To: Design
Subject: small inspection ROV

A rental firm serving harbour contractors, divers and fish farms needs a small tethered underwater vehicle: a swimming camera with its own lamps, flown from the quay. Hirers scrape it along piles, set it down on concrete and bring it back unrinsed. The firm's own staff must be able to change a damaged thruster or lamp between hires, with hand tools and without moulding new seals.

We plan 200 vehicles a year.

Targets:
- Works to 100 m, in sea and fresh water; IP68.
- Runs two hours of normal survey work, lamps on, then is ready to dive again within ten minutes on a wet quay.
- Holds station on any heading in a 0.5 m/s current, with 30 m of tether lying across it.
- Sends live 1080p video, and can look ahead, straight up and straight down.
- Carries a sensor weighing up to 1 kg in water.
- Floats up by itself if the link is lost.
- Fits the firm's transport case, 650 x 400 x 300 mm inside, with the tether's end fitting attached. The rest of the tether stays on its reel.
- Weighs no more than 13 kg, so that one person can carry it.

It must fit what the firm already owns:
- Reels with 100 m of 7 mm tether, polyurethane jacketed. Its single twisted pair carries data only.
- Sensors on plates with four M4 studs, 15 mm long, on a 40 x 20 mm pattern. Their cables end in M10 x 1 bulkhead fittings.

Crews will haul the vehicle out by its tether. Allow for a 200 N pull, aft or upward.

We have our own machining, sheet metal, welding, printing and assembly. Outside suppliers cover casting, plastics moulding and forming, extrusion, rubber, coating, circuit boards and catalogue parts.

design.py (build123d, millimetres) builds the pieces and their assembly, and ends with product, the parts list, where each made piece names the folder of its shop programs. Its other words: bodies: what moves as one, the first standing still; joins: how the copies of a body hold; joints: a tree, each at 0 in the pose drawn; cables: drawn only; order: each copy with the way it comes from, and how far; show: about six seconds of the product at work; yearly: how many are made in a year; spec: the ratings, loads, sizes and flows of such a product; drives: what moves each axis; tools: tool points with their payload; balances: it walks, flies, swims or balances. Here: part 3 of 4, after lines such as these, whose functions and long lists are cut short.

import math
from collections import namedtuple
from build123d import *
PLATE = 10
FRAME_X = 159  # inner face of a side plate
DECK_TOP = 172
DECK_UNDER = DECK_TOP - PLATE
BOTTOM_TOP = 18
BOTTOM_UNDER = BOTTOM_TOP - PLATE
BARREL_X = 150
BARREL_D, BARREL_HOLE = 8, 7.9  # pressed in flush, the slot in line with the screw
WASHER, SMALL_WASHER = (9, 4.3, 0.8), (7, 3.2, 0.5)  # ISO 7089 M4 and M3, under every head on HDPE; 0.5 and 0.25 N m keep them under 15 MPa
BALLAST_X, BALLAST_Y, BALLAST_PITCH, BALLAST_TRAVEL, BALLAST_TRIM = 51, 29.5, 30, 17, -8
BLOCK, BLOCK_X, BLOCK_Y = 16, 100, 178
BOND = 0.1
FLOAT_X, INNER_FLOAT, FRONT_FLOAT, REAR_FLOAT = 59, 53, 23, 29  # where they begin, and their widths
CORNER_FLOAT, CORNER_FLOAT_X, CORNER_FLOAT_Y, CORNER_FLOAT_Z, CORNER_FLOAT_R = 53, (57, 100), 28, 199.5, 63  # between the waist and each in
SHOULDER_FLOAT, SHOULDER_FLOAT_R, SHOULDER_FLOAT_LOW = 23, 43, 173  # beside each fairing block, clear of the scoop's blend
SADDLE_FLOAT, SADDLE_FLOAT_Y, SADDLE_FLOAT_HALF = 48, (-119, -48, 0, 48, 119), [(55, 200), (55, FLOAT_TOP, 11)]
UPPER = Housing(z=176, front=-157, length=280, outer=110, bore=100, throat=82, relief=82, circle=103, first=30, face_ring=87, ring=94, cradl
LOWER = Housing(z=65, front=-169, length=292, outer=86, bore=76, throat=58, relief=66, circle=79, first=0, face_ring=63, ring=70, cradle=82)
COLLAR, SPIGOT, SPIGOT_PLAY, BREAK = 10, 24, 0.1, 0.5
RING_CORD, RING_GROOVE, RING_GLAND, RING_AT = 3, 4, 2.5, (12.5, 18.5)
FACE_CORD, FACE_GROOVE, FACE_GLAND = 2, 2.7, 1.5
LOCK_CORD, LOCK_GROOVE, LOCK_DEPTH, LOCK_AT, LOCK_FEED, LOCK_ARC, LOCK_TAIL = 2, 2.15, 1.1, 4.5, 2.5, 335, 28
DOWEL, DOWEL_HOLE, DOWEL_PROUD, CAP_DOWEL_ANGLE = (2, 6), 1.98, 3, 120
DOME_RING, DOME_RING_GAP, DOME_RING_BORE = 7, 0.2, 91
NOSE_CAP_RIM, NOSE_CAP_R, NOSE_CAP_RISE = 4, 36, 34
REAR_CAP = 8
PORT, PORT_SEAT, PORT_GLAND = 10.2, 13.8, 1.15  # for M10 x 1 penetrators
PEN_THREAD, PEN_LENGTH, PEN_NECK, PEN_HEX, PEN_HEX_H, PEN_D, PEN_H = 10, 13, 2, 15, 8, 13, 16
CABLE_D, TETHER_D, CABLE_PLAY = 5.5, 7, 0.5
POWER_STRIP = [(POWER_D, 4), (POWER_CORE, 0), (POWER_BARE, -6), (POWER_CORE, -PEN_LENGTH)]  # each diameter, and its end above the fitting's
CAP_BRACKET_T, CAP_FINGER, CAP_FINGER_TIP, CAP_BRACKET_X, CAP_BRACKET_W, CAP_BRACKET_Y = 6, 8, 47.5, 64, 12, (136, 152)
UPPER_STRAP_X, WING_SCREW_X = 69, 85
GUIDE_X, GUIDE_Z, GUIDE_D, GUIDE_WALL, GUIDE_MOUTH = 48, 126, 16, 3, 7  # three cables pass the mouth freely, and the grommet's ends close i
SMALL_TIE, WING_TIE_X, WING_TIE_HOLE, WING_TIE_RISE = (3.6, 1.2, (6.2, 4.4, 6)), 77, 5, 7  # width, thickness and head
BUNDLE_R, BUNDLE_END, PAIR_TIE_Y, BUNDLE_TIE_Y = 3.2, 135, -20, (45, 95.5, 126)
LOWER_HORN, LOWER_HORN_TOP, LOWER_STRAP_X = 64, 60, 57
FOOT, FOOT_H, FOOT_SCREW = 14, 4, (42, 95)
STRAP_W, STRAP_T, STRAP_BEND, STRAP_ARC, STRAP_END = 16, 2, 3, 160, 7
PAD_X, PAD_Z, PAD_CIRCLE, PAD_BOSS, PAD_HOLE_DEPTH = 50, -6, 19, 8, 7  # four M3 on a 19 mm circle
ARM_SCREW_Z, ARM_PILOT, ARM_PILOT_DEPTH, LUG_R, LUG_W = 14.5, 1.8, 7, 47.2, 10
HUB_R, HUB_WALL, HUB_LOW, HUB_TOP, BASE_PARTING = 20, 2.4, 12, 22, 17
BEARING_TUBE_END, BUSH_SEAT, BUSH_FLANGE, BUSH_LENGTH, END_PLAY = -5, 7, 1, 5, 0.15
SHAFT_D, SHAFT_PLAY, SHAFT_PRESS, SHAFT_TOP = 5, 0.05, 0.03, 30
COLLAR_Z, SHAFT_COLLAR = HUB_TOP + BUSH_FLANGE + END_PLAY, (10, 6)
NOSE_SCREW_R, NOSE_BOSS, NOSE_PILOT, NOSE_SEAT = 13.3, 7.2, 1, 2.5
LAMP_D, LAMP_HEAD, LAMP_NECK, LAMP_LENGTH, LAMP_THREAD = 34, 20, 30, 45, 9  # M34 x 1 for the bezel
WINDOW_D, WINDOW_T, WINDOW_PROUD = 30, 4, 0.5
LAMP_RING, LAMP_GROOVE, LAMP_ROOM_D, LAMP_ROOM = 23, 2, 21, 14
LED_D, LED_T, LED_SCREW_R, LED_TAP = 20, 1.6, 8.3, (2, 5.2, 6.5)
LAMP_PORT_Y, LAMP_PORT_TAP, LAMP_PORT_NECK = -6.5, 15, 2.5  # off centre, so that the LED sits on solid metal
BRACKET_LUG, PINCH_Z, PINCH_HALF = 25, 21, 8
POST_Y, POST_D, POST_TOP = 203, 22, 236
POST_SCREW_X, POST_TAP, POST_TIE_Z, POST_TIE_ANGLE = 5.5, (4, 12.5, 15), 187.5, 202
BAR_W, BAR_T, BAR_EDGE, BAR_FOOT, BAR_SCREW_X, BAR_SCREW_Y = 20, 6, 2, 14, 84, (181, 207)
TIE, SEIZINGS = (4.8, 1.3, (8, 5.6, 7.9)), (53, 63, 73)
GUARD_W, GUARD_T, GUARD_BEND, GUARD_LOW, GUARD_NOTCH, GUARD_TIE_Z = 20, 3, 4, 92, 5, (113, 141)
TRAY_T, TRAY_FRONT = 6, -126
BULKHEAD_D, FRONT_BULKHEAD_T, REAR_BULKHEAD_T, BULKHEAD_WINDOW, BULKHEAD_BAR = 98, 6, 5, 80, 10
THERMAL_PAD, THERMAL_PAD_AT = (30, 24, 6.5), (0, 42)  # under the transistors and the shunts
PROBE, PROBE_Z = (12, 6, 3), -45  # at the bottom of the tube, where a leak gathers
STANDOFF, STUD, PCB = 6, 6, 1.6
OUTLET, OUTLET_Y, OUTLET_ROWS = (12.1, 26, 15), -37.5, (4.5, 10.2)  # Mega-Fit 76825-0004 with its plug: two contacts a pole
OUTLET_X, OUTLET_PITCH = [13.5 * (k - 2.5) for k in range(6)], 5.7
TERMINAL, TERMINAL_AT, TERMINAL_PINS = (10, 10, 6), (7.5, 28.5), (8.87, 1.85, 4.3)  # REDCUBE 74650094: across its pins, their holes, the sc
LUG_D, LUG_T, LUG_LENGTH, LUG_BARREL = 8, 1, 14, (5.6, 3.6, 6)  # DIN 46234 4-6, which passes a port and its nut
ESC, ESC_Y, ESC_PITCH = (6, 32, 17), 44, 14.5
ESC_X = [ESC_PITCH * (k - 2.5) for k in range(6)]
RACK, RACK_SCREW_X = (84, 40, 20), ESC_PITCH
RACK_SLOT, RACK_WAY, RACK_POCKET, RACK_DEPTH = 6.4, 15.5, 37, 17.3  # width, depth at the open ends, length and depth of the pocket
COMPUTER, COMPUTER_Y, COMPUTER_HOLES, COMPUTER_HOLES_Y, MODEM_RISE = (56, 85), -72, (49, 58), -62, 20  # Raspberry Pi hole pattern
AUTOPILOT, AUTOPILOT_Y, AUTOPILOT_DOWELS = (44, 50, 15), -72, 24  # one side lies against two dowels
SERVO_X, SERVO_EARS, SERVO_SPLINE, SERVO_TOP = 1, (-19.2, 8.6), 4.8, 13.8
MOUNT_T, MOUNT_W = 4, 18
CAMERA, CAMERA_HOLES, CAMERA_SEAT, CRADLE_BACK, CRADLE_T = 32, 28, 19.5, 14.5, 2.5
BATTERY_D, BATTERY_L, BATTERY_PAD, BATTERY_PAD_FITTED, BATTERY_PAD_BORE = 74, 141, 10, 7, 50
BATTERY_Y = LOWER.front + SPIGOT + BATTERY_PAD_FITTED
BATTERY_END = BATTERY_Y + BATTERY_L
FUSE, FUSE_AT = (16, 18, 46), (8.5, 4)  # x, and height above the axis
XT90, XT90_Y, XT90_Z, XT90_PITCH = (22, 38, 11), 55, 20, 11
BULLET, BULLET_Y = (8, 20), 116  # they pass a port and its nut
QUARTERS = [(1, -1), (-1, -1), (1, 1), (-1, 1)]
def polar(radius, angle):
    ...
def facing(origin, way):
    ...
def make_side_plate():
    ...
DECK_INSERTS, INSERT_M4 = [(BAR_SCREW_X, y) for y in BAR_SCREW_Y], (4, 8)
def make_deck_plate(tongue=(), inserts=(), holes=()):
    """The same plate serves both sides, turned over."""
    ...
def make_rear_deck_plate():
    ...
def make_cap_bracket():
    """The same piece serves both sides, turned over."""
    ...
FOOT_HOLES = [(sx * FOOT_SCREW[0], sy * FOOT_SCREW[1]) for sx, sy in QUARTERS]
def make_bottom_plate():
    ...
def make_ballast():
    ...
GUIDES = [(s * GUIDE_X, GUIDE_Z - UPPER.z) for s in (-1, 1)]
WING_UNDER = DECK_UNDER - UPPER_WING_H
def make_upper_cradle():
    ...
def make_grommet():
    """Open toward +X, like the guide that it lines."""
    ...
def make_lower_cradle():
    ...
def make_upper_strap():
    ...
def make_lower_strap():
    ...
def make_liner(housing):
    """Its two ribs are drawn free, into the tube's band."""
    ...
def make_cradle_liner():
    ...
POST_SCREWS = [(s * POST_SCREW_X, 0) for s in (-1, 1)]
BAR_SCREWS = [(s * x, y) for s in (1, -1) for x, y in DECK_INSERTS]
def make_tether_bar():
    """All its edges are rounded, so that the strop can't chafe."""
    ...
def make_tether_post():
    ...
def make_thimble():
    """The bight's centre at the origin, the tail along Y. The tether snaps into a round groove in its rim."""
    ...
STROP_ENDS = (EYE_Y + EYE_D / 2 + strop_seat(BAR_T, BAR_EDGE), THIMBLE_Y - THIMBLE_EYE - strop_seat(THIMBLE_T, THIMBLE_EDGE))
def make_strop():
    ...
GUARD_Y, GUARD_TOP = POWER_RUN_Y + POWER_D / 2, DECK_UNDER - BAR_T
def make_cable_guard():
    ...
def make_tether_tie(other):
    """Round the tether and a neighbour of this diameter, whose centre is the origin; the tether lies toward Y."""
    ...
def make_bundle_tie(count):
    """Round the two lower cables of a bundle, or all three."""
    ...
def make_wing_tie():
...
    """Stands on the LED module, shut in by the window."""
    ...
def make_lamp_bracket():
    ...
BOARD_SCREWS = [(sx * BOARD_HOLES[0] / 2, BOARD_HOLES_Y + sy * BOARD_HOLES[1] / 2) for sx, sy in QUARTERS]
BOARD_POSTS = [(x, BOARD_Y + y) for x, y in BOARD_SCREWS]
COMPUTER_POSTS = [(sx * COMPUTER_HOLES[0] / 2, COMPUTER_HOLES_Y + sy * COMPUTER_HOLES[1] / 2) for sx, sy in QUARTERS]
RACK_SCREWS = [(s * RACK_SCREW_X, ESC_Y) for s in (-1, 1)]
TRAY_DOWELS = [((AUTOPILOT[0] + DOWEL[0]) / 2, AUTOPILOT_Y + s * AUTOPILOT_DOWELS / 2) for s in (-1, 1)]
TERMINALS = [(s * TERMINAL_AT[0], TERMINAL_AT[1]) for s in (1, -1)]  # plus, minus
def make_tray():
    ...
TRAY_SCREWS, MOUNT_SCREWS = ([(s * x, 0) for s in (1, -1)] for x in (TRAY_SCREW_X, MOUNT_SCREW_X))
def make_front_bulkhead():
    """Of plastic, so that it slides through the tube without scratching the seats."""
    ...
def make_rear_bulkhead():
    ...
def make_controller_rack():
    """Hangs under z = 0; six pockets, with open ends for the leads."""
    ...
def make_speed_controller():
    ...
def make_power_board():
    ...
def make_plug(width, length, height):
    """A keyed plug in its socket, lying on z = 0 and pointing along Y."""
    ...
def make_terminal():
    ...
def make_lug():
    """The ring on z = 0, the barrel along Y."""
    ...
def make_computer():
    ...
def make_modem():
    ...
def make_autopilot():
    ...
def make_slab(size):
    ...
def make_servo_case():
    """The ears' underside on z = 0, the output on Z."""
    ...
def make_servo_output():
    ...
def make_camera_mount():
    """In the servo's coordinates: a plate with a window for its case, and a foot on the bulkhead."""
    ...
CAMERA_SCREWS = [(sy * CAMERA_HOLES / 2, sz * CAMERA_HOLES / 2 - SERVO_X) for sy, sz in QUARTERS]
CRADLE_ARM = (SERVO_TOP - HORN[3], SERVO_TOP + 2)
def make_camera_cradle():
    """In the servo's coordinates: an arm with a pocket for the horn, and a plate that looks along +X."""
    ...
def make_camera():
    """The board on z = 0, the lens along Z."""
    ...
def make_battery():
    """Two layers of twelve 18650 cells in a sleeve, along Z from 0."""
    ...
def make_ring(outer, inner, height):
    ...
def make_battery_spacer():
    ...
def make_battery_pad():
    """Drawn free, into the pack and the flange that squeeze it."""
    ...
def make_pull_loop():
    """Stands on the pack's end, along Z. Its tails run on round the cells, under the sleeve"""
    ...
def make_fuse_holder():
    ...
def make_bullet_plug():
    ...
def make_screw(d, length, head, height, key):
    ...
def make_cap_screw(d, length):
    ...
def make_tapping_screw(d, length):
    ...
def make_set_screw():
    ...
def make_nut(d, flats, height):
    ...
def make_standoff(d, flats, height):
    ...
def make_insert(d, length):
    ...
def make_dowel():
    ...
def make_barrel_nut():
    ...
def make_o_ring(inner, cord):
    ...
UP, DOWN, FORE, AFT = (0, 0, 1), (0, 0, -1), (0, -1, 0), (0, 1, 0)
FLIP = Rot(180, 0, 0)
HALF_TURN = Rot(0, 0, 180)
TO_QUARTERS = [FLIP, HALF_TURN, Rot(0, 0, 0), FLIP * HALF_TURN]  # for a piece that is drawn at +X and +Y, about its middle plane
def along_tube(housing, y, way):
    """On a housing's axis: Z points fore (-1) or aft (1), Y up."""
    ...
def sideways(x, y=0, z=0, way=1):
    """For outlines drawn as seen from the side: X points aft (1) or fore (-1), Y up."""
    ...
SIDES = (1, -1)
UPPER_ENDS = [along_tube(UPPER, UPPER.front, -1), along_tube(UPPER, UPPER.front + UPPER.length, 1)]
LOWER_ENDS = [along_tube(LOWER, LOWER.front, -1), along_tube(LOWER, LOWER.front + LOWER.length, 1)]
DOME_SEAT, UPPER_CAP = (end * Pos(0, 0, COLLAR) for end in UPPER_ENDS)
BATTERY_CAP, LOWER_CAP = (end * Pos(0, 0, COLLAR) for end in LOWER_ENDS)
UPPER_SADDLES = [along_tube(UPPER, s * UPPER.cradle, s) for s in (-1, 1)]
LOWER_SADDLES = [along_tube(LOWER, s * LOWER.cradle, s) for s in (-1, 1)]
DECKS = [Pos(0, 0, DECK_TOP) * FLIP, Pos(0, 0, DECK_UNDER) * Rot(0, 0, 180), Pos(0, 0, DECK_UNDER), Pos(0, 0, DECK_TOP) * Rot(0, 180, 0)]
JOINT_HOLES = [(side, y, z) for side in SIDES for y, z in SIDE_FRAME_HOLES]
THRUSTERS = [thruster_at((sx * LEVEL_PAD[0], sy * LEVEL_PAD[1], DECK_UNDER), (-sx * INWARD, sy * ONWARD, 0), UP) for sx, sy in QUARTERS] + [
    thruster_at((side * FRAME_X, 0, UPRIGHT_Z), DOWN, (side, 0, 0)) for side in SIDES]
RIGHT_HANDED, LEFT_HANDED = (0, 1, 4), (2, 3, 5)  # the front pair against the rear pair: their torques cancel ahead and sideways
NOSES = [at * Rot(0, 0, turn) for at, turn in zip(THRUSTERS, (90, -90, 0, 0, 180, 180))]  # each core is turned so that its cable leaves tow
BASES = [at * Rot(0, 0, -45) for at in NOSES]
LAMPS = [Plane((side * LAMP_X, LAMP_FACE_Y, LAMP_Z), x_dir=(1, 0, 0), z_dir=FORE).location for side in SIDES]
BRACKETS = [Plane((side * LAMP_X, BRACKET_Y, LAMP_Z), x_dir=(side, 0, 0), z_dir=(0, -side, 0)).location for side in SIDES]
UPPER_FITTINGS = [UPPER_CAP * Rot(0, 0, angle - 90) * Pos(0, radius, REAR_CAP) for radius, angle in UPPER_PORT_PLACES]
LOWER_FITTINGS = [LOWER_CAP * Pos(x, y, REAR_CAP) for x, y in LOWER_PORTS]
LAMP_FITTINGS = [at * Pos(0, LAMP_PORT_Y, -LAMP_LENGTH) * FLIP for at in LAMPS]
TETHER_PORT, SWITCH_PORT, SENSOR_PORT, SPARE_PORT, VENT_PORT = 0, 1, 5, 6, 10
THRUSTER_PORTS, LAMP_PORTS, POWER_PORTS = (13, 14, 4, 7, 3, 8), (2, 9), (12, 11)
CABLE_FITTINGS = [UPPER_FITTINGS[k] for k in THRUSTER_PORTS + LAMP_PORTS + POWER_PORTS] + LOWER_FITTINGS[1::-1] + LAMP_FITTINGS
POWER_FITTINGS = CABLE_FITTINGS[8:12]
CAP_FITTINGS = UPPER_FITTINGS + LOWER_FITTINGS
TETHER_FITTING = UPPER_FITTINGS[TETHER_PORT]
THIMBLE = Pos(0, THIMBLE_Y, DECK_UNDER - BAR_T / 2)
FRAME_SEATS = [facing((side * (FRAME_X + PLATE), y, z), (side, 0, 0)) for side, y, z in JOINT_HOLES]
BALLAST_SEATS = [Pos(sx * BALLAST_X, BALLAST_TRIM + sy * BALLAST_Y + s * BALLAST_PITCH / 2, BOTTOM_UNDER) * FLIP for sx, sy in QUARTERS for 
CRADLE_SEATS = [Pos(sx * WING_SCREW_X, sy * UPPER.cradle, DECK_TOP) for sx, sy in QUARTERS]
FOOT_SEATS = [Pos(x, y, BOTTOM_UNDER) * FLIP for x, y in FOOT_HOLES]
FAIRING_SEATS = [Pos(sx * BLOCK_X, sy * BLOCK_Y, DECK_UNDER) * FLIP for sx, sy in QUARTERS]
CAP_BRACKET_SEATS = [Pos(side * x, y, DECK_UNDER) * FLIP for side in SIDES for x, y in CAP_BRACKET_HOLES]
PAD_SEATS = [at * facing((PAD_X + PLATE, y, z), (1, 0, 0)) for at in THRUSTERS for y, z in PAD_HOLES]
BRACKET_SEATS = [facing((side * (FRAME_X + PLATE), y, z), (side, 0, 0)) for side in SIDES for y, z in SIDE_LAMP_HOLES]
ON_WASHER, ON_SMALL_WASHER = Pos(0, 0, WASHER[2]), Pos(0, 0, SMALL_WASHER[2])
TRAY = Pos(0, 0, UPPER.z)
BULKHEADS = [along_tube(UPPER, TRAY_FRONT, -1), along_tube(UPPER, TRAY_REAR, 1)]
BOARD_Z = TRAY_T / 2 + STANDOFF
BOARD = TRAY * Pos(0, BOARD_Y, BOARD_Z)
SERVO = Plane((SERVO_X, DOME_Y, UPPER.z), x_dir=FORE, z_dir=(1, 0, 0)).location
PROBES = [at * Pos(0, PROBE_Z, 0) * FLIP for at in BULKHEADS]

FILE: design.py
if __name__ == "__main__":
    side_plate, deck_plate, rear_deck_plate, ballast, barrel_nut = make_side_plate(), make_deck_plate(), make_rear_deck_plate(), make_ballast(), make_barrel_nut()
    upper_cradle, lower_cradle, upper_strap, lower_strap = make_upper_cradle(), make_lower_cradle(), make_upper_strap(), make_lower_strap()
    upper_liner, lower_liner, grommet, block = make_liner(UPPER), make_liner(LOWER), make_grommet(), make_fairing_block()
    inner_float, front_float, rear_float, saddle_float = make_inner_float(), make_front_float(), make_rear_float(), make_saddle_float()
    shoulder_float, seizing, dowel = make_shoulder_float(), make_tether_tie(TETHER_D), make_dowel()
    corner_float, cap_bracket, cradle_liner, power_potting = make_corner_float(), make_cap_bracket(), make_cradle_liner(), make_potting(CABLE_D, POWER_STRIP)
    wing_tie, pair_tie, bundle_tie, guard_tie = make_wing_tie(), make_bundle_tie(2), make_bundle_tie(3), make_guard_tie()
    upper_flange, lower_flange, washer, small_washer = make_upper_flange(), make_lower_flange(), make_ring(*WASHER), make_ring(*SMALL_WASHER)
    upper_ring, lower_ring = (make_o_ring(housing.bore - RING_GLAND - RING_CORD, RING_CORD) for housing in (UPPER, LOWER))  # stretched, midway between root and bore
    upper_face_ring, lower_face_ring = make_o_ring(UPPER.face_ring, FACE_CORD), make_o_ring(LOWER.face_ring, FACE_CORD)
    upper_lock, lower_lock = make_locking_cord(UPPER), make_locking_cord(LOWER)
    penetrator, potting, vent, port_ring, port_nut = make_penetrator(), make_potting(CABLE_D), make_vent(), make_o_ring(10, 1.5), make_nut(10, 14, 3)
    nozzle, base, nose, tail, rotor_base, shaft = make_nozzle(), make_thruster_base(), make_nose_cone(), make_tail_cone(), make_rotor_base(), make_shaft()
    guarded_tail, right_propeller, left_propeller, stator, magnet_ring = make_guarded_tail_cone(), make_right_propeller(), make_left_propeller(), make_stator(), make_magnet_ring()
    bush, collar, set_screw, pad_insert, block_insert = make_bush(), make_shaft_collar(), make_set_screw(), make_insert(*INSERT_M3), make_insert(*INSERT_M4)
    lamp_body, bezel, window, bracket = make_lamp_body(), make_lamp_bezel(), make_lamp_window(), make_lamp_bracket()
    led, reflector, window_ring = make_led_module(), make_reflector(), make_o_ring(LAMP_RING, 1.5)
    controller, probe, outlet, terminal, lug, bullet = make_speed_controller(), make_slab(PROBE), make_plug(*OUTLET), make_terminal(), make_lug(), make_bullet_plug()
    board_post, computer_post, modem_post = make_standoff(3, 5.5, STANDOFF), make_standoff(2.5, 5, STANDOFF), make_standoff(2.5, 5, MODEM_RISE)
    m4x25, m4x20, m4x16, m4x12, m4x6 = (make_cap_screw(4, length) for length in (25, 20, 16, 12, 6))
    m3x25, m3x16, m3x14, m3x12, m3x10, m3x6 = (make_cap_screw(3, length) for length in (25, 16, 14, 12, 10, 6))
    m25x6, m2x6, button, lock_nut = make_cap_screw(2.5, 6), make_cap_screw(2, 6), make_screw(3, 8, 5.7, 1.65, 2), make_nut(4, 7, 5)
    st22, st2 = make_tapping_screw(2.2, 9.5), make_tapping_screw(2, 6.5)
    assembly = Compound(children=[
        *[sideways(x) * side_plate for x in (FRAME_X, -FRAME_X - PLATE)],  # Side plate
        *[at * deck_plate for at in DECKS[:2]],  # Deck plate
        *[at * rear_deck_plate for at in DECKS[2:]],  # Rear deck plate
        Pos(0, 0, BOTTOM_UNDER) * make_bottom_plate(),  # Bottom plate-1
        *[Pos(side * BARREL_X, y, z + PLATE / 2) * barrel_nut for side, y, z in JOINT_HOLES],  # Barrel nut
        *[at * washer for at in FRAME_SEATS],  # Frame washer
        *[at * ON_WASHER * m4x25 for at in FRAME_SEATS],  # Frame screw
        *[Pos(sx * BALLAST_X, BALLAST_TRIM + sy * BALLAST_Y, BOTTOM_TOP) * ballast for sx, sy in QUARTERS],  # Ballast
        *[at * washer for at in BALLAST_SEATS],  # Washer
        *[at * ON_WASHER * m4x16 for at in BALLAST_SEATS],  # Ballast screw
        *[at * upper_cradle for at in UPPER_SADDLES],  # Upper cradle
        *[at * Location((x, y), math.degrees(math.atan2(y, x))) * grommet for at in UPPER_SADDLES for x, y in GUIDES],  # Grommet
        *[at * upper_strap for at in UPPER_SADDLES],  # Upper strap
        *[at * upper_liner for at in UPPER_SADDLES],  # Upper liner
        *[at * HALF_TURN * cradle_liner for at in UPPER_SADDLES],  # Cradle liner
        *[sideways(side * WING_TIE_X, -UPPER.cradle, WING_UNDER) * wing_tie for side in SIDES],  # Wing cable tie
        *[Pos(side * GUIDE_X, PAIR_TIE_Y, GUIDE_Z) * Rot(90, 0, 0) * pair_tie for side in SIDES],  # Pair cable tie
        *[Pos(side * GUIDE_X, y, GUIDE_Z) * Rot(90, 0, 0) * bundle_tie for side in SIDES for y in BUNDLE_TIE_Y],  # Bundle cable tie
        *[Pos(0, 0, CAP_BRACKET_Z) * turn * cap_bracket for turn in TO_QUARTERS[2:]],  # Cap bracket
        *[at * small_washer for at in CAP_BRACKET_SEATS],  # Cap bracket washer
        *[at * ON_SMALL_WASHER * m3x16 for at in CAP_BRACKET_SEATS],  # Cap bracket screw
        *[UPPER_CAP * Pos(x, y, REAR_CAP + CAP_FINGER) * m3x14 for x, y in CAP_HOLDS],  # Cap holding screw
        *[at * washer for at in CRADLE_SEATS],  # Cradle washer
        *[at * ON_WASHER * m4x20 for at in CRADLE_SEATS],  # Cradle screw

        *[Pos(sx * UPPER_STRAP_X, sy * UPPER.cradle, DECK_TOP + STRAP_T) * m4x20 for sx, sy in QUARTERS],  # Upper strap screw
        *[at * lower_cradle for at in LOWER_SADDLES],  # Lower cradle
        *[at * lower_strap for at in LOWER_SADDLES],  # Lower strap
        *[at * Rot(0, 0, turn) * lower_liner for turn in (180, 0) for at in LOWER_SADDLES],  # Lower liner
        *[at * washer for at in FOOT_SEATS],  # Foot washer
        *[at * ON_WASHER * m4x25 for at in FOOT_SEATS],  # Foot screw
        *[Pos(x, y, BOTTOM_TOP + FOOT_H) * lock_nut for x, y in FOOT_HOLES],  # Foot nut
        *[Pos(sx * LOWER_STRAP_X, sy * LOWER.cradle, LOWER_HORN_TOP + STRAP_T) * m4x12 for sx, sy in QUARTERS],  # Lower strap screw
        Pos(0, 0, DECK_UNDER) * make_tether_bar(),  # Tether bar-1
        *[Pos(x, y, DECK_UNDER) * FLIP * block_insert for x, y in BAR_SCREWS],  # Bar insert
        *[Pos(x, y, DECK_UNDER - BAR_T) * FLIP * m4x16 for x, y in BAR_SCREWS],  # Bar screw
        Pos(0, POST_Y, DECK_UNDER) * make_tether_post(),  # Tether post-1
        Pos(0, 0, 0) * make_cable_guard(),  # Cable guard-1
        *[Pos(0, GUARD_Y, z) * HALF_TURN * guard_tie for z in GUARD_TIE_Z],  # Guard cable tie
        *[Pos(x, POST_Y, GUARD_TOP - GUARD_T) * FLIP * m4x20 for x, _ in POST_SCREWS],  # Post screw
        Pos(0, POST_Y, POST_TIE_Z) * Rot(0, 0, POST_TIE_ANGLE - 90) * make_tether_tie(POST_D),  # Post cable tie-1
        Pos(0, sum(STROP_ENDS) / 2, THIMBLE.position.Z) * make_strop(),  # Strop-1
        THIMBLE * make_thimble(),  # Thimble-1
        *[THIMBLE * Plane((TETHER_D / 2, y, 0), x_dir=UP, z_dir=FORE).location * seizing for y in SEIZINGS],  # Seizing cable tie
        Pos(0, 0, 0) * make_fairing(),  # Fairing-1
        *[sideways(sx * BLOCK_X, sy * BLOCK_Y, DECK_TOP, sy) * block for sx, sy in QUARTERS],  # Fairing block
        *[Pos(sx * BLOCK_X, sy * BLOCK_Y, DECK_TOP) * FLIP * block_insert for sx, sy in QUARTERS],  # Block insert
        *[at * washer for at in FAIRING_SEATS],  # Fairing washer
        *[at * ON_WASHER * m4x20 for at in FAIRING_SEATS],  # Fairing screw
        *[sideways(sx * (FLOAT_X + INNER_FLOAT / 2), way=sy) * inner_float for sx, sy in QUARTERS],  # Inner float
        *[sideways(side * (FLOAT_X + INNER_FLOAT + FRONT_FLOAT / 2), way=-1) * front_float for side in SIDES],  # Front float
        *[sideways(side * (FLOAT_X + INNER_FLOAT + REAR_FLOAT / 2)) * rear_float for side in SIDES],  # Rear float
        *[sideways(sx * (BLOCK_X - (BLOCK + SHOULDER_FLOAT) / 2 - BOND), way=sy) * shoulder_float for sx, sy in QUARTERS],  # Shoulder float
        *[Pos(0, 0, CORNER_FLOAT_Z) * turn * corner_float for turn in TO_QUARTERS],  # Corner float
        *[Pos(0, y, 0) * Rot(90, 0, 0) * saddle_float for y in SADDLE_FLOAT_Y],  # Saddle float
        along_tube(UPPER, UPPER.front + UPPER.length / 2, 1) * HALF_TURN * make_upper_tube(),  # Upper tube-1
        *[end * upper_flange for end in UPPER_ENDS],  # Upper flange
        *[end * Pos(0, 0, -at) * upper_ring for end in UPPER_ENDS for at in RING_AT],  # Upper O-ring
        *[end * Pos(0, 0, COLLAR - FACE_GLAND / 2) * upper_face_ring for end in UPPER_ENDS],  # Upper face O-ring
        *[end * Pos(0, 0, -LOCK_AT) * HALF_TURN * upper_lock for end in UPPER_ENDS],  # Upper locking cord
        DOME_SEAT * make_dome(),  # Dome-1
        DOME_SEAT * make_dome_ring(),  # Dome ring-1
        *[DOME_SEAT * Pos(x, y, DOME_RING) * m3x12 for x, y in screw_circle(UPPER)],  # Dome screw
        UPPER_CAP * Pos(*CAP_DOWEL, DOWEL_PROUD - DOWEL[1]) * dowel,  # Cap dowel-1
        UPPER_CAP * make_upper_rear_cap(),  # Upper rear cap-1
        along_tube(LOWER, LOWER.front + LOWER.length / 2, 1) * make_lower_tube(),  # Lower tube-1
        *[end * lower_flange for end in LOWER_ENDS],  # Lower flange
        *[end * Pos(0, 0, -at) * lower_ring for end in LOWER_ENDS for at in RING_AT],  # Lower O-ring
        *[end * Pos(0, 0, COLLAR - FACE_GLAND / 2) * lower_face_ring for end in LOWER_ENDS],  # Lower face O-ring
        *[end * Pos(0, 0, -LOCK_AT) * lower_lock for end in LOWER_ENDS],  # Lower locking cord
        BATTERY_CAP * make_battery_cap(),  # Battery cap-1
        *[BATTERY_CAP * Pos(x, y, NOSE_CAP_RIM) * m3x10 for x, y in screw_circle(LOWER)],  # Battery cap screw
        LOWER_CAP * make_lower_rear_cap(),  # Lower rear cap-1
        *[cap * Pos(x, y, REAR_CAP) * m3x14 for cap, housing in ((UPPER_CAP, UPPER), (LOWER_CAP, LOWER)) for x, y in screw_circle(housing)],  # Rear cap screw
        *[at * penetrator for at in CABLE_FITTINGS],  # Penetrator
        *[at * potting for at in CABLE_FITTINGS[:8] + LAMP_FITTINGS],  # Potting
        *[at * power_potting for at in POWER_FITTINGS],  # Power potting
        TETHER_FITTING * make_tether_penetrator(),  # Tether penetrator-1
        TETHER_FITTING * make_potting(TETHER_D),  # Tether potting-1
        *[at * vent for at in (UPPER_FITTINGS[VENT_PORT], LOWER_FITTINGS[2])],  # Vent plug
        UPPER_FITTINGS[SENSOR_PORT] * make_depth_sensor(),  # Depth sensor-1
        UPPER_FITTINGS[SWITCH_PORT] * make_switch(),  # Main switch-1
        UPPER_FITTINGS[SPARE_PORT] * port_stem(),  # Blank plug-1
        *[at * Pos(0, 0, -PORT_GLAND / 2) * port_ring for at in CAP_FITTINGS + LAMP_FITTINGS],  # Port O-ring
        *[at * Pos(0, 0, -REAR_CAP) * FLIP * port_nut for at in CAP_FITTINGS],  # Port nut
        along_tube(LOWER, BATTERY_Y - (BATTERY_PAD + BATTERY_PAD_FITTED) / 2, 1) * make_battery_pad(),  # Battery pad-1
        along_tube(LOWER, BATTERY_Y, 1) * make_battery(),  # Battery-1
        along_tube(LOWER, BATTERY_END, 1) * make_battery_spacer(),  # Battery spacer-1
        along_tube(LOWER, BATTERY_Y, -1) * make_pull_loop(),  # Pull loop-1
        Pos(FUSE_AT[0], BATTERY_END + FUSE[1] / 2, LOWER.z + FUSE_AT[1]) * make_fuse_holder(),  # Main fuse-1
        Pos(0, XT90_Y, LOWER.z + XT90_Z - XT90[2] / 2) * make_plug(*XT90),  # Battery plug-1
        *[facing((at.position.X, BULLET_Y, at.position.Z), AFT) * bullet for at in LOWER_FITTINGS[1::-1]],  # Bullet plug
        *[at * nozzle for at in THRUSTERS],  # Nozzle
        *[at * facing((PAD_X, y, z), (1, 0, 0)) * pad_insert for at in THRUSTERS for y, z in PAD_HOLES],  # Pad insert
        *[at * small_washer for at in PAD_SEATS],  # Thruster washer
        *[at * ON_SMALL_WASHER * m3x16 for at in PAD_SEATS],  # Thruster screw
        *[at * tail for at in THRUSTERS[:4]],  # Tail cone
        *[at * guarded_tail for at in THRUSTERS[4:]],  # Guarded tail cone
        *[at * base for at in BASES],  # Thruster base
        *[at * Rot(0, 0, 90 * k) * facing((LUG_R + 0.04, 0, ARM_SCREW_Z), (1, 0, 0)) * st22 for at in BASES for k in range(4)],  # Arm screw
        *[at * end * bush for at in BASES for end in (Pos(0, 0, HUB_TOP), Pos(0, 0, BEARING_TUBE_END) * FLIP)],  # Bush
        *[at * stator for at in NOSES],  # Stator
        *[at * nose for at in NOSES],  # Nose cone
        *[at * Pos(x, y, HUB_TOP - NOSE_PILOT + NOSE_SEAT) * st22 for at in BASES for x, y in NOSE_SCREWS],  # Nose screw
        *[at * magnet_ring for at in NOSES],  # Magnet ring
        *[at * rotor_base for at in NOSES],  # Rotor base
        *[at * shaft for at in NOSES],  # Shaft
        *[at * Pos(0, 0, SET_SCREW_Z) * collar for at in NOSES],  # Shaft collar
        *[at * facing((SHAFT_WAIST / 2 + 3, 0, SET_SCREW_Z), (1, 0, 0)) * set_screw for at in NOSES],  # Collar screw
        *[NOSES[k] * right_propeller for k in RIGHT_HANDED],  # Right propeller
        *[NOSES[k] * left_propeller for k in LEFT_HANDED],  # Left propeller
        *[at * Pos(x, y, PROP_LOW) * FLIP * button for at in NOSES for x, y in ROTOR_SCREWS],  # Propeller screw
        *[at * lamp_body for at in LAMPS],  # Lamp body
        *[at * bezel for at in LAMPS],  # Lamp bezel
        *[at * Pos(0, 0, WINDOW_SEAT) * window for at in LAMPS],  # Lamp window
        *[at * Pos(0, 0, WINDOW_SEAT - PORT_GLAND / 2) * window_ring for at in LAMPS],  # Window O-ring
        *[at * Pos(0, 0, -LAMP_ROOM) * led for at in LAMPS],  # LED module
        *[at * Pos(x, y, LED_T - LAMP_ROOM) * m2x6 for at in LAMPS for x, y in LED_SCREWS],  # LED screw
        *[at * reflector for at in LAMPS],  # Reflector
        *[at * bracket for at in BRACKETS],  # Lamp bracket
        *[at * facing((-PINCH_HALF, -PINCH_Z, 0), (-1, 0, 0)) * m3x16 for at in BRACKETS],  # Pinch screw
        *[at * small_washer for at in BRACKET_SEATS],  # Bracket washer
        *[at * ON_SMALL_WASHER * m3x16 for at in BRACKET_SEATS],  # Bracket screw
        TRAY * make_tray(),  # Tray-1
        BULKHEADS[0] * make_front_bulkhead(),  # Front bulkhead-1
        BULKHEADS[1] * make_rear_bulkhead(),  # Rear bulkhead-1
        *[at * Pos(x, y, thick) * m3x12 for at, thick in zip(BULKHEADS, (FRONT_BULKHEAD_T, REAR_BULKHEAD_T)) for x, y in TRAY_SCREWS],  # Tray screw
        *[BULKHEADS[1] * Pos(x, y, 0) * FLIP * m3x10 for x, y in BULKHEAD_HOLES],  # Bulkhead screw
        TRAY * Pos(*THERMAL_PAD_AT, TRAY_T / 2) * make_slab(THERMAL_PAD),  # Thermal pad-1
        BOARD * make_power_board(),  # Power board-1
        *[TRAY * Pos(x, y, TRAY_T / 2) * board_post for x, y in BOARD_POSTS],  # Board standoff
        *[BOARD * Pos(x, y, PCB) * m3x6 for x, y in BOARD_SCREWS],  # Board screw
        *[BOARD * Pos(x, OUTLET_Y, PCB) * outlet for x in OUTLET_X],  # Controller plug
        *[BOARD * Pos(x, y, PCB) * terminal for x, y in TERMINALS],  # Supply terminal
        *[BOARD * Pos(x, y, PCB + TERMINAL[2]) * lug for x, y in TERMINALS],  # Supply lug
        *[BOARD * Pos(x, y, PCB + TERMINAL[2] + LUG_T) * m4x6 for x, y in TERMINALS],  # Terminal screw
        TRAY * Pos(0, ESC_Y, -TRAY_T / 2) * make_controller_rack(),  # Controller rack-1
        *[TRAY * Pos(x, y, -TRAY_T / 2 - RACK[2]) * FLIP * m3x25 for x, y in RACK_SCREWS],  # Rack screw
        *[TRAY * Pos(x, ESC_Y, ESC[2] - RACK_DEPTH - TRAY_T / 2) * controller for x in ESC_X],  # Speed controller
        *[TRAY * Pos(x, y, TRAY_T / 2) * computer_post for x, y in COMPUTER_POSTS],  # Computer standoff
        TRAY * Pos(0, 0, BOARD_Z) * make_computer(),  # Computer-1
        *[TRAY * Pos(x, y, BOARD_Z + PCB) * modem_post for x, y in COMPUTER_POSTS],  # Modem standoff
        TRAY * Pos(0, 0, BOARD_Z + PCB + MODEM_RISE) * make_modem(),  # Tether modem-1
        *[TRAY * Pos(x, y, BOARD_Z + 2 * PCB + MODEM_RISE) * m25x6 for x, y in COMPUTER_POSTS],  # Modem screw
        *[TRAY * Pos(x, y, -TRAY_T / 2 - DOWEL_PROUD) * dowel for x, y in TRAY_DOWELS],  # Tray dowel
        TRAY * Pos(0, AUTOPILOT_Y, -TRAY_T / 2) * make_autopilot(),  # Autopilot-1
        *[at * probe for at in PROBES],  # Leak probe
        SERVO * make_camera_mount(),  # Camera mount-1
        *[BULKHEADS[0] * Pos(x, y, FRONT_BULKHEAD_T + MOUNT_T) * m3x10 for x, y in MOUNT_SCREWS],  # Mount screw
        SERVO * make_servo_case(),  # Tilt servo case-1
        SERVO * make_servo_output(),  # Tilt servo output-1
        *[SERVO * Pos(x, 0, 2.5) * st2 for x in SERVO_EARS],  # Servo screw
        SERVO * make_camera_cradle(),  # Camera cradle-1
        SERVO * Pos(0, 0, CRADLE_ARM[1]) * make_cap_screw(2, 5),  # Spline screw-1
        SERVO * Pos(CAMERA_SEAT, 0, -SERVO_X) * Rot(0, 90, 0) * make_camera(),  # Camera-1
        *[SERVO * facing((CAMERA_SEAT + PCB, y, z), (1, 0, 0)) * st2 for y, z in CAMERA_SCREWS],  # Camera screw
    ])


# ---------------------------------------------------------------- product

def made(folder, material, finish, **more):
    return {"folder": folder, "material": material, "finish": finish, **more}


def unit(name, material, finish, grams, **more):
    return {"bought": name, "material": material, "finish": finish, "grams": grams, **more}


def stainless(name):
    return {"bought": name, "material": "stainless steel 316", "finish": "stainless steel"}


def o_ring(inner, cord):
    return {"bought": f"ORING {inner}x{cord}", "material": "rubber NBR", "finish": "black rubber"}


def thread(male, d, pitch, start, end):
    return {"male": male, "d": d, "pitch": pitch, "from": list(start), "to": list(end)}


def standoff(d, pitch, flats, height, grams):
    threads = [thread(True, d, pitch, (0, 0, 0), (0, 0, -STUD)), thread(False, d, pitch, (0, 0, height), (0, 0, height - STUD - 0.8 if height > 10 else 0.8))]
    return unit(f"brass board pillar M{d} x {height}, stud {STUD} long, hexagon {flats}", "brass", "brass", grams, threads=threads)


ALUMINIUM, ANODISED, BLACK, ORANGE = "aluminium 6061-T6", "black anodised", "#17191a plastic", "#ff7f3f plastic"
STEM = [thread(True, PEN_THREAD, 1, (0, 0, -PEN_NECK), (0, 0, -PEN_LENGTH))]
MOTOR = "flooded brushless outrunner motor kit 2713, 9 slots, 12 poles, potted, sensorless, 16 V, 0.35 N m at 17 A, 0.6 N m peak at 29 A"
TILT_SERVO = "hobby servo micro 13 g, metal gears, potentiometer, 0.18 N m"

pieces = {
    "Side plate": made("side_plate", "HDPE", "#26282a plastic"),
    "Deck plate": made("deck_plate", "HDPE", "#26282a plastic"),
    "Rear deck plate": made("rear_deck_plate", "HDPE", "#26282a plastic"),
    "Bottom plate": made("bottom_plate", "HDPE", "#26282a plastic"),
    "Ballast": made("ballast", "stainless steel 316", "stainless steel"),
    "Upper cradle": made("upper_cradle", ALUMINIUM, ANODISED),
    "Lower cradle": made("lower_cradle", ALUMINIUM, ANODISED),
    "Upper strap": made("upper_strap", "aluminium 5052-H32", ANODISED),
    "Lower strap": made("lower_strap", "aluminium 5052-H32", ANODISED),
    "Tether bar": made("tether_bar", ALUMINIUM, ANODISED),
    "Cable guard": made("cable_guard", "aluminium 5052-H32", ANODISED),
    "Cap bracket": made("cap_bracket", ALUMINIUM, ANODISED),
    "Tether post": made("tether_post", "acetal (POM)", "white plastic"),
    "Thimble": made("thimble", "PA12", BLACK),
    "Fairing": made("fairing", "ASA", ORANGE),
    "Fairing block": made("fairing_block", "ASA", ORANGE),
    **{f"{name} float": made(f"{name.lower()}_float", "foam", "#241c1a paint") for name in ("Inner", "Front", "Rear", "Shoulder", "Corner", "Saddle")},
    "Upper tube": made("upper_tube", "acrylic", "clear"),
    "Lower tube": made("lower_tube", "acrylic", "#0e1a14 plastic"),
    "Upper flange": made("upper_flange", ALUMINIUM, ANODISED),
    "Lower flange": made("lower_flange", ALUMINIUM, ANODISED),
    "Dome": made("dome", "acrylic", "clear"),
    "Dome ring": made("dome_ring", ALUMINIUM, ANODISED),
    "Battery cap": made("battery_cap", ALUMINIUM, ANODISED),
    "Upper rear cap": made("upper_rear_cap", ALUMINIUM, ANODISED),
    "Lower rear cap": made("lower_rear_cap", ALUMINIUM, ANODISED),
    "Penetrator": made("penetrator", ALUMINIUM, "red anodised", threads=STEM),
    "Tether penetrator": made("tether_penetrator", ALUMINIUM, "red anodised", threads=STEM),
    "Battery pad": made("battery_pad", "foam", "black foam"),
    "Battery spacer": made("battery_spacer", "PVC", "dark grey plastic"),
    "Nozzle": made("nozzle", "PC", BLACK),
    "Thruster base": made("thruster_base", "PC", BLACK),
    "Nose cone": made("nose_cone", "PC", BLACK),
    "Tail cone": made("tail_cone", "PC", BLACK),
    "Guarded tail cone": made("guarded_tail_cone", "PC", BLACK),
    "Right propeller": made("right_propeller", "PC", BLACK),
    "Left propeller": made("left_propeller", "PC", BLACK),
    "Rotor base": made("rotor_base", ALUMINIUM, ANODISED),
    "Shaft": made("shaft", "stainless steel 316", "stainless steel"),
    "Lamp body": made("lamp_body", ALUMINIUM, ANODISED, threads=[thread(True, LAMP_D, 1, (0, 0, 0), (0, 0, -LAMP_THREAD)),
                                                                 thread(False, PEN_THREAD, 1, (0, LAMP_PORT_Y, -LAMP_LENGTH), (0, LAMP_PORT_Y, LAMP_PORT_TAP - LAMP_LENGTH))]),
    "Lamp bezel": made("lamp_bezel", ALUMINIUM, ANODISED, threads=[thread(False, LAMP_D, 1, (0, 0, WINDOW_PROUD - BEZEL_RELIEF[1]), (0, 0, BEZEL_BACK))]),
    "Lamp window": made("lamp_window", "acrylic", "clear"),
    "Lamp bracket": made("lamp_bracket", ALUMINIUM, ANODISED),
    "Tray": made("tray", ALUMINIUM, ANODISED),
    "Front bulkhead": made("front_bulkhead", "ABS", BLACK),
    "Rear bulkhead": made("rear_bulkhead", ALUMINIUM, ANODISED),
    "Controller rack": made("controller_rack", ALUMINIUM, ANODISED),  # the controllers are bedded in thermal putty
    "Camera mount": made("camera_mount", "PA12", BLACK),
    "Camera cradle": made("camera_cradle", "PA12", BLACK),
    "Power board": made("power_board", "FR4", "green"),
    "Stator": unit(MOTOR, "electrical steel and copper in epoxy", "copper", 48),
    "Magnet ring": unit(MOTOR, "neodymium magnets in an iron ring, epoxy coated", "dark grey paint", 35),
    "Bush": unit("flanged plain bush 5 x 7 x 5, flange 11, plastic, grade for use under water", "PPS with solid lubricant", "dark grey plastic", 0.22),
    "Shaft collar": unit("shaft collar DIN 705 A 5, A4", "stainless steel 316", "stainless steel", 2.7, threads=[thread(False, 3, 0.5, (SHAFT_COLLAR[0] / 2, 0, 0), (SHAFT_D / 2, 0, 0))]),
    "Tilt servo case": unit(TILT_SERVO, "pa6, glass-filled", "black plastic", 12.3),
    "Tilt servo output": unit(TILT_SERVO, "brass shaft, nylon horn", "white plastic", 0.7, threads=[thread(False, 2, 0.4, (0, 0, SERVO_TOP), (0, 0, SERVO_TOP - 4))]),
    "Camera": unit("USB camera module 1080p, 32 x 32, M12 lens, 5 V 1 W", "FR4 and glass", "#2b2f2e plastic", 15),
    "Computer": unit("single-board computer, Raspberry Pi 4 with heat sink, 5 V 5 W", "FR4", "#1f6b3a plastic", 52),
    "Tether modem": unit("power-line Ethernet modem board, 5 V 2 W", "FR4", "#1d3f8a plastic", 32),
    "Autopilot": unit("autopilot with gyro, accelerometer and compass, 8 PWM outputs, 5 V 1 W", "ABS", "dark grey plastic", 38),
    "Speed controller": unit("brushless speed controller 30 A, 7 to 26 V, reversing, sensorless", "FR4", "#1d4fb0 plastic", 16),
    "Controller plug": unit("Mega-Fit plug and right-angle socket, 2 poles of two 19 A contacts each, for 14 AWG, 38 A", "PA6", "black plastic", 9),  # each plug is one piece with its socket
    "Supply terminal": unit("board screw terminal M4, 10 x 10, tinned brass, 85 A", "brass", "tin", 4.5, threads=[thread(False, 4, 0.7, (0, 0, TERMINAL[2]), (0, 0, 0))]),
    "Supply lug": unit("bare ring terminal 6 mm2, M4, DIN 46234", "copper", "tin", 1.3),
    "Bullet plug": unit("bullet plug and socket 5.5 mm, sleeved, 100 A", "brass", "black plastic", 5),  # the vehicle's live core has the pin and its return the socket
    "Battery plug": unit("XT90-S anti-spark plug and socket, 90 A", "PA6", "yellow plastic", 15),
    "Thermal pad": unit("thermal gap pad 30 x 24 x 6.5, very soft, 3 W/m K", "silicone", "light grey rubber", 12),
    "Leak probe": unit("leak probe with sponge tip, self-adhesive", "FR4", "blue plastic", 0.5),
    "Depth sensor": unit("depth sensor 30 bar, I2C, in M10 x 1 bulkhead fitting", "aluminium", "red anodised", 9, threads=STEM),
    "Blank plug": unit("blank M10 x 1 bulkhead fitting", "aluminium", "red anodised", 7, threads=STEM),  # the spare port is for a payload's cable
    "Main switch": unit("sealed rotary switch 26 V 5 A, in M10 x 1 bulkhead fitting", "aluminium", "blue anodised", 13, threads=STEM),
    "Vent plug": unit("vent and vacuum test plug with relief valve, opens at 0.6 bar, M10 x 1 bulkhead fitting", "aluminium", "red anodised", 10, threads=STEM),
    "Battery": unit("lithium-ion battery pack 4S6P 18650, 14.8 V 18 Ah, with protection board and thermistor", "lithium-ion cells", "#1d5c3c plastic", 1190),
    "Main fuse": unit("MIDI fuse 80 A 32 V in an in-line holder", "PA6", "black plastic", 30),  # taped to the pack's end, on its live terminal
    "Pull loop": unit("polyester webbing 15 x 0.8, 480 long", "polyester webbing", "yellow fabric", 4),
    "Strop": unit("soft shackle of 4 mm Dyneema cord, 10 kN", "UHMWPE cord", "black fabric", 2),
    **{f"{name} cable tie": unit("cable tie 4.8 x 200, nylon, 220 N, black for the sun", "pa66", "black plastic", 0.8) for name in ("Post", "Seizing")},
    **{f"{name} cable tie": unit("cable tie 3.6 x 140, nylon, 180 N, black for the sun", "pa66", "black plastic", 0.3) for name in ("Wing", "Pair", "Bundle", "Guard")},
    "LED module": unit("LED module 1500 lm on aluminium core, with dimming driver, thermal fold-back at 65 C and socket, 10 to 18 V 12 W", "aluminium", "#c9c760 plastic", 3),
    "Reflector": unit("LED reflector 21 mm, metallised", "PC", "#343b39 paint", 1),
    "Potting": unit("marine epoxy potting compound", "epoxy resin", "black plastic", 0.9),
    "Power potting": unit("marine epoxy potting compound, for a battery cable", "epoxy resin", "black plastic", 0.9),
    "Tether potting": unit("marine epoxy potting compound, for the tether", "epoxy resin", "black plastic", 0.7),
    "Upper liner": unit("self-adhesive ribbed EPDM strip 12 x 3, 50 Shore A, 128 long", "rubber EPDM", "black rubber", 2.7),
    "Cradle liner": unit("self-adhesive EPDM strip 12 x 1.6, 50 Shore A, 128 long", "rubber EPDM", "black rubber", 2.8),
    "Lower liner": unit("self-adhesive ribbed EPDM strip 12 x 3, 50 Shore A, 100 long", "rubber EPDM", "black rubber", 2.1),
    "Grommet": unit("grommet edging for 12 mm plate, EPDM, 45 long", "rubber EPDM", "black rubber", 0.9),
    "Upper locking cord": unit("nylon cord 2 mm with a bead at one end, 325 long", "PA6", "black plastic", 1.2, flexible=True),
    "Lower locking cord": unit("nylon cord 2 mm with a bead at one end, 255 long", "PA6", "black plastic", 0.9, flexible=True),
    "Upper O-ring": o_ring(UPPER.ring, RING_CORD),
    "Lower O-ring": o_ring(LOWER.ring, RING_CORD),
    "Upper face O-ring": o_ring(UPPER.face_ring, FACE_CORD),
    "Lower face O-ring": o_ring(LOWER.face_ring, FACE_CORD),
    "Port O-ring": o_ring(10, 1.5),
    "Window O-ring": o_ring(LAMP_RING, 1.5),
    "Port nut": unit("thin panel nut M10x1, hexagon 14, 3 thick, aluminium", "aluminium", "red anodised", 0.8, threads=[thread(False, 10, 1, (0, 0, 0), (0, 0, 3))]),
    "Barrel nut": unit("cross dowel barrel nut M4, 8 x 10, slotted, A4", "stainless steel 316", "stainless steel", 3.3,
                       threads=[thread(False, 4, 0.7, (-BARREL_D / 2, 0, -PLATE / 2), (BARREL_D / 2, 0, -PLATE / 2))]),
    "Board standoff": standoff(3, 0.5, 5.5, STANDOFF, 1.3),
    "Computer standoff": standoff(2.5, 0.45, 5, STANDOFF, 1),
    "Modem standoff": standoff(2.5, 0.45, 5, MODEM_RISE, 3.5),
    "Pad insert": {"bought": "INSERT M3x5"},
    "Block insert": {"bought": "INSERT M4x8"},
    "Bar insert": {"bought": "INSERT M4x8"},

    **{name: stainless(size) for size, names in {  # frame and drive screws are locked by a nylon patch; liquid thread lock would crack polycarbonate
        "ISO4762 M4x25 nylon patch": ["Frame screw"],
        "ISO4762 M4x25": ["Foot screw"],
        "ISO4762 M4x20 nylon patch": ["Cradle screw", "Upper strap screw", "Fairing screw", "Post screw"],
        "ISO4762 M4x16 nylon patch": ["Ballast screw", "Bar screw"],
        "ISO4762 M4x12 nylon patch": ["Lower strap screw"],
        "ISO4762 M4x6 nylon patch": ["Terminal screw"],
        "ISO10511 M4": ["Foot nut"],
        "ISO7089 M4": ["Washer", "Frame washer", "Cradle washer", "Foot washer", "Fairing washer"],
        "ISO7089 M3": ["Thruster washer", "Bracket washer", "Cap bracket washer"],
        "ISO2338 2x6": ["Cap dowel", "Tray dowel"],
        "ISO4762 M3x25": ["Rack screw"],
        "ISO4762 M3x16 nylon patch": ["Thruster screw", "Pinch screw", "Bracket screw", "Cap bracket screw"],
        "ISO4762 M3x14 nylon patch": ["Cap holding screw"],
        "ISO4762 M3x14": ["Rear cap screw"],
        "ISO4762 M3x12": ["Dome screw", "Tray screw"],
        "ISO4762 M3x10": ["Battery cap screw", "Bulkhead screw", "Mount screw"],
        "ISO4762 M3x6": ["Board screw"],
        "ISO7380 M3x8 nylon patch": ["Propeller screw"],
        "ISO4026 M3x3 nylon patch": ["Collar screw"],
        "ISO4762 M2.5x6": ["Modem screw"],
        "ISO4762 M2x6": ["LED screw"],
        "ISO4762 M2x5 nylon patch": ["Spline screw"],
        "TAPPING 2.2x9.5": ["Arm screw", "Nose screw"],
        "TAPPING 2x6.5": ["Servo screw", "Camera screw"]}.items() for name in names},
}


def copies(piece, count, group=0):
    """The names of the copies of a piece, count at a time."""
    return [f"{piece}-{group * count + k + 1}" for k in range(count)]


def point(at, local=(0, 0, 0)):
    return (at * Pos(local)).position


def heading(at, local=UP):
    return [round(v, 5) for v in point(at, local) - at.position]


def put(names, way=None, travel=30):
    return {"put": [names] if isinstance(names, str) else names, **({"from": list(way), "travel": travel} if way else {})}


def group(name, *steps):
    return {"group": name, "steps": list(steps)}


def propeller_of(k):
    return f"Right propeller-{RIGHT_HANDED.index(k) + 1}" if k in RIGHT_HANDED else f"Left propeller-{LEFT_HANDED.index(k) + 1}"


def tail_cone_of(k):
    return f"Tail cone-{k + 1}" if k < 4 else f"Guarded tail cone-{k - 3}"


def thruster_steps(k):
    n, nose, tail = k + 1, heading(THRUSTERS[k]), heading(THRUSTERS[k], DOWN)
    return [
        group(f"rotor {n}", put(f"Rotor base-{n}"), put(f"Shaft-{n}", nose, 10), put(f"Magnet ring-{n}", nose, 42), put(propeller_of(k), tail),
              put(copies("Propeller screw", 2, k), tail, 10)),
        group(f"core {n}", put(f"Thruster base-{n}"), put(f"Bush-{2 * n - 1}", nose, 6), put(f"Stator-{n}", tail, 22), put(f"Bush-{2 * n}", tail, 6), put(f"@rotor {n}", tail, 40),
              put(f"Shaft collar-{n}", nose, 10), put(f"Collar screw-{n}", heading(NOSES[k], (1, 0, 0)), 5), put(f"Nose cone-{n}", nose, 12), put(copies("Nose screw", 2, k), nose, 40)),
        group(f"thruster {n}", put(f"Nozzle-{n}"), put(copies("Pad insert", 4, k), heading(THRUSTERS[k], (1, 0, 0)), 7), put(tail_cone_of(k), tail, 10), put(f"@core {n}", nose, 42),
              *[put(screw, heading(BASES[k], (*polar(1, 90 * j), 0)), 12) for j, screw in enumerate(copies("Arm screw", 4, k))])]


def fitting_steps(fittings, first):
    """Each fitting goes into its port over an O-ring, and takes its nut inside."""
    rings, nuts = ([f"{piece}-{first + k}" for k in range(len(fittings))] for piece in ("Port O-ring", "Port nut"))
    return [put(rings, AFT, 4), *[step for fitting, nut in zip(fittings, nuts) for step in (put(fitting, AFT, 15), put(nut, FORE, 7))]]


def poured(names):
    return {"put": names, "in_place": "poured"}


def threaded(name):
    return {"put": [name], "in_place": "threaded"}


def tied(names):
    return {"put": names, "in_place": "tied"}


def screwed(screws, washers, way, travel):
    """The washers come captive on their screws, as in ISO 10644"""
    return [put(washers, way, 5), put(screws, way, travel)]


def flange_steps(size, end):
    way = (FORE, AFT)[end]
    return [put(f"{size} flange-{end + 1}"), put(copies(f"{size} O-ring", 2, end), (AFT, FORE)[end], 22), put(f"{size} face O-ring-{end + 1}", way, 4)]


def lamp_steps(k):
    """The penetrator is screwed in while the cable's cores are still free; they are then plugged into the module."""
    n, inward = k + 1, (-SIDES[k], 0, 0)
    return group(f"lamp {n}", put(f"Lamp body-{n}"), put(f"Lamp bracket-{n}", AFT, 22), put(f"Pinch screw-{n}", inward, 18), put(f"Port O-ring-{len(CAP_FITTINGS) + n}", AFT, 4),
                 put(f"@potted {12 + n}", AFT, 15), put(f"LED module-{n}", FORE, 16), put(copies("LED screw", 2, k), FORE, 22), put(f"Reflector-{n}", FORE, 15),
                 put(f"Window O-ring-{n}", FORE, 7), put(f"Lamp window-{n}", FORE, 6), put(f"Lamp bezel-{n}", FORE, 11))


def joint_copies(piece, test):
    return [f"{piece}-{k + 1}" for k, hole in enumerate(JOINT_HOLES) if test(*hole)]


def frame_screws(side, test=lambda z: True):
    names = [joint_copies(piece, lambda s, y, z: s == side and test(z)) for piece in ("Frame screw", "Frame washer")]
    return screwed(*names, (side, 0, 0), 27)


def pad_screws(k):
    return screwed(copies("Thruster screw", 4, k), copies("Thruster washer", 4, k), heading(THRUSTERS[k], (1, 0, 0)), 18)


DECK_PLATES = copies("Deck plate", 2) + copies("Rear deck plate", 2)


def deck_steps(end, *fittings):
    """The front (0) or rear (1) pair of deck plates on their cradle, with what else is fitted to them, and two level thrusters."""
    sign = (-1, 1)[end]
    return [put(f"Upper cradle-{end + 1}"), put(f"Cradle liner-{end + 1}", UP, 50), put(copies("Grommet", 2, end), FORE, 16), put(DECK_PLATES[2 * end:2 * end + 2], UP, 10),
            *screwed(copies("Cradle screw", 2, end), copies("Cradle washer", 2, end), UP, 22), put(joint_copies("Barrel nut", lambda side, y, z: z > BOTTOM_TOP and y * sign > 0), UP, 12),
            *fittings, *[step for k in (2 * end, 2 * end + 1) for step in (put(f"@thruster {k + 1}", DOWN, 30), *pad_screws(k))]]


def side_steps(k):
    outward, inward = (SIDES[k], 0, 0), (-SIDES[k], 0, 0)
    return group(f"side {k + 1}", put(f"Side plate-{k + 1}"), put(f"@thruster {k + 5}", inward, 10), *pad_screws(k + 4),
                 put(f"@lamp {k + 1}", inward, 10), *screwed(copies("Bracket screw", 2, k), copies("Bracket washer", 2, k), outward, 18))


UPPER_CAP_FITTINGS = {TETHER_PORT: "@potted tether", SWITCH_PORT: "Main switch-1", SENSOR_PORT: "Depth sensor-1", SPARE_PORT: "Blank plug-1", VENT_PORT: "Vent plug-1",
                      **{port: f"@potted {k + 1}" for k, port in enumerate(THRUSTER_PORTS + LAMP_PORTS + POWER_PORTS)}}

FLOATS = copies("Inner float", 4) + copies("Front float", 2) + copies("Rear float", 2) + copies("Saddle float", len(SADDLE_FLOAT_Y))
POTTINGS = copies("Potting", 8) + copies("Power potting", 4) + copies("Potting", 2, 4)
STRAP_LINERS = {"Lower": copies("Lower liner", 2, 1), "Upper": copies("Upper liner", 2)}

order = [
    # On the bench. Each cable is potted into its penetrators; its cores end in bullets, lugs or crimped contacts that pass a port and its nut.
    *[step for k in range(6) for step in thruster_steps(k)],
    *[group(f"potted {n}", put(f"Penetrator-{n}"), poured([name])) for n, name in enumerate(POTTINGS, 1)],
    group("potted tether", put("Tether penetrator-1"), poured(["Tether potting-1"])),
    lamp_steps(0), lamp_steps(1),
    group("battery flange", *flange_steps("Lower", 1)),
    group("lower housing", put("Lower tube-1"), put("@battery flange", AFT), threaded("Lower locking cord-2"), put("Battery spacer-1", FORE, 280)),
    group("battery door", *flange_steps("Lower", 0), put("Battery cap-1", FORE, 10), put(copies("Battery cap screw", 6), FORE, 12), put("Battery pad-1", AFT, 10)),
    group("pack", put("Battery-1"), put("Pull loop-1", FORE, 10), put("Main fuse-1", AFT, 10)),
    group("servo", put(["Tilt servo case-1", "Tilt servo output-1"])),
    group("camera cradle", put("Camera cradle-1"), put("Camera-1", FORE, 10), put(copies("Camera screw", 4), FORE, 9)),
    group("camera", put("Front bulkhead-1"), put("Leak probe-1", AFT, 5), put("Camera mount-1", FORE, 10), put(copies("Mount screw", 2), FORE, 12), put("@servo", (1, 0, 0), 35),
          put(copies("Servo screw", 2), (1, 0, 0), 9), put("@camera cradle", (1, 0, 0), 5), put("Spline screw-1", (1, 0, 0), 7)),
    group("power board", put("Power board-1"), put(copies("Controller plug", 6) + copies("Supply terminal", 2), UP, 10)),
    group("controllers", put("Controller rack-1"), put(copies("Speed controller", 6), UP, 20)),
    group("tray", put("Tray-1"), put("@controllers", DOWN, 10), put(copies("Rack screw", 2), DOWN, 27), put(copies("Tray dowel", 2), DOWN, 5), put("Autopilot-1", DOWN, 10),
          put("Thermal pad-1", UP, 10), put(copies("Board standoff", 4) + copies("Computer standoff", 4), UP, 8), put("@power board", UP, 10), put(copies("Board screw", 4), UP, 8),
          put("Computer-1", UP, 10), put(copies("Modem standoff", 4), UP, 8), put("Tether modem-1", UP, 10), put(copies("Modem screw", 4), UP, 8), put("@camera", FORE, 10),
          put(copies("Tray screw", 2), FORE, 15)),
    group("dome", *flange_steps("Upper", 0), put("Dome-1", FORE, 10), put("Dome ring-1", FORE, 52), put(copies("Dome screw", 6), FORE, 14)),
    group("upper tube", put("Upper tube-1"), put("@dome", FORE, 80), threaded("Upper locking cord-1")),
    group("front deck", *deck_steps(0)),
    group("rear deck", *deck_steps(1, put(copies("Cap bracket", 2), UP, 10), *screwed(copies("Cap bracket screw", 4), copies("Cap bracket washer", 4), DOWN, 18)),
          put(copies("Bar insert", 4), DOWN, 10)),
    group("anchor", put("Tether bar-1"), put("Tether post-1", UP, 10), put("Cable guard-1", DOWN, 10), put(copies("Post screw", 2), DOWN, 22)),
    side_steps(0), side_steps(1),
    *[group(f"{size.lower()} strap {n}", put(f"{size} strap-{n}"), put(liner, DOWN, 55)) for size, liners in STRAP_LINERS.items() for n, liner in enumerate(liners, 1)],
    group("fairing", put("Fairing-1"), put(copies("Fairing block", 4), DOWN, 70), put(copies("Block insert", 4), DOWN, 10), *[put(name, DOWN, 70) for name in FLOATS],
          put(copies("Shoulder float", 4) + copies("Corner float", 4), DOWN, 70)),
    # The frame, with thrusters and lamps. Their cables are pressed into the cradles' guides, and end at the stern.
    put("Bottom plate-1"),
    put(joint_copies("Barrel nut", lambda side, y, z: z < BOTTOM_TOP), UP, 12),
    put(copies("Ballast", 4) + copies("Lower cradle", 2), UP, 10),
    *screwed(copies("Ballast screw", 8), copies("Washer", 8), DOWN, 18),
    *screwed(copies("Foot screw", 4), copies("Foot washer", 4), DOWN, 27),
    put(copies("Foot nut", 4), UP, 12),
    put(copies("Lower liner", 2), UP, 45),
    put("@lower housing", UP, 45),
    put("@lower strap 1", UP, 55), put("@lower strap 2", UP, 55),
    put(copies("Lower strap screw", 4), UP, 14),
    put("@side 1", (1, 0, 0), 100),
    *frame_screws(1, lambda z: z < BOTTOM_TOP),
    put("@front deck", (-1, 0, 0), 2),
    put("@rear deck", UP, 180),
    *frame_screws(1, lambda z: z > BOTTOM_TOP),
    put("@side 2", (-1, 0, 0), 110),
    *frame_screws(-1),
    # At the stern. The upper rear cap is screwed to its brackets and filled where it stays; the tray comes to it on its flange, and is wired while it lies open.
    # To change a cable, flange and tray come off the same way, which frees the nuts.
    put("Upper rear cap-1", UP, 70),
    put(copies("Cap holding screw", 2), AFT, 16),
    *fitting_steps([UPPER_CAP_FITTINGS[k] for k in range(len(UPPER_FITTINGS))], 1),
    group("electronics", *flange_steps("Upper", 1), put("Cap dowel-1", AFT, 5), put("Rear bulkhead-1", FORE, 10), put(copies("Bulkhead screw", 4), FORE, 12),
          put("Leak probe-2", FORE, 5), put("@tray", FORE, 10), put(copies("Tray screw", 2, 1), AFT, 50)),
    {"put": ["@electronics"], "path": [[0, -7, 0], [0, 0, 120]]},
    put(copies("Rear cap screw", 6), AFT, 16),
    put(copies("Supply lug", 2), UP, 10),
    put(copies("Terminal screw", 2), UP, 10),
    group("battery ports", put("Lower rear cap-1"), *fitting_steps(["@potted 12", "@potted 11", "Vent plug-2"], len(UPPER_FITTINGS) + 1)),
    put(["Battery plug-1", *copies("Bullet plug", 2)], AFT, 110),
    put("@battery ports", AFT),
    put(copies("Rear cap screw", 6, 1), AFT, 16),
    tied(copies("Wing cable tie", 2) + copies("Pair cable tie", 2) + copies("Bundle cable tie", 2 * len(BUNDLE_TIE_Y))),
    # The tube slides on over the tray, its cords' slots on top, and comes off the same way for service; no cable is disturbed.
    put("@upper tube", FORE, 350),
    threaded("Upper locking cord-2"),
    put("@upper strap 1", UP, 70), put("@upper strap 2", UP, 70),
    put(copies("Upper strap screw", 4), UP, 22),
    put("@fairing", UP, 70),
    *screwed(copies("Fairing screw", 4), copies("Fairing washer", 4), DOWN, 22),
    put("@pack", FORE, 200),
    put("@battery door", FORE, 60),
    threaded("Lower locking cord-1"),
    put("@anchor", AFT, 60),
    put(copies("Bar screw", 4), DOWN, 18),
    put("Thimble-1", AFT, 10),
    tied(["Strop-1"]),
    tied(["Post cable tie-1", *copies("Seizing cable tie", len(SEIZINGS)), *copies("Guard cable tie", len(GUARD_TIE_Z))]),
]
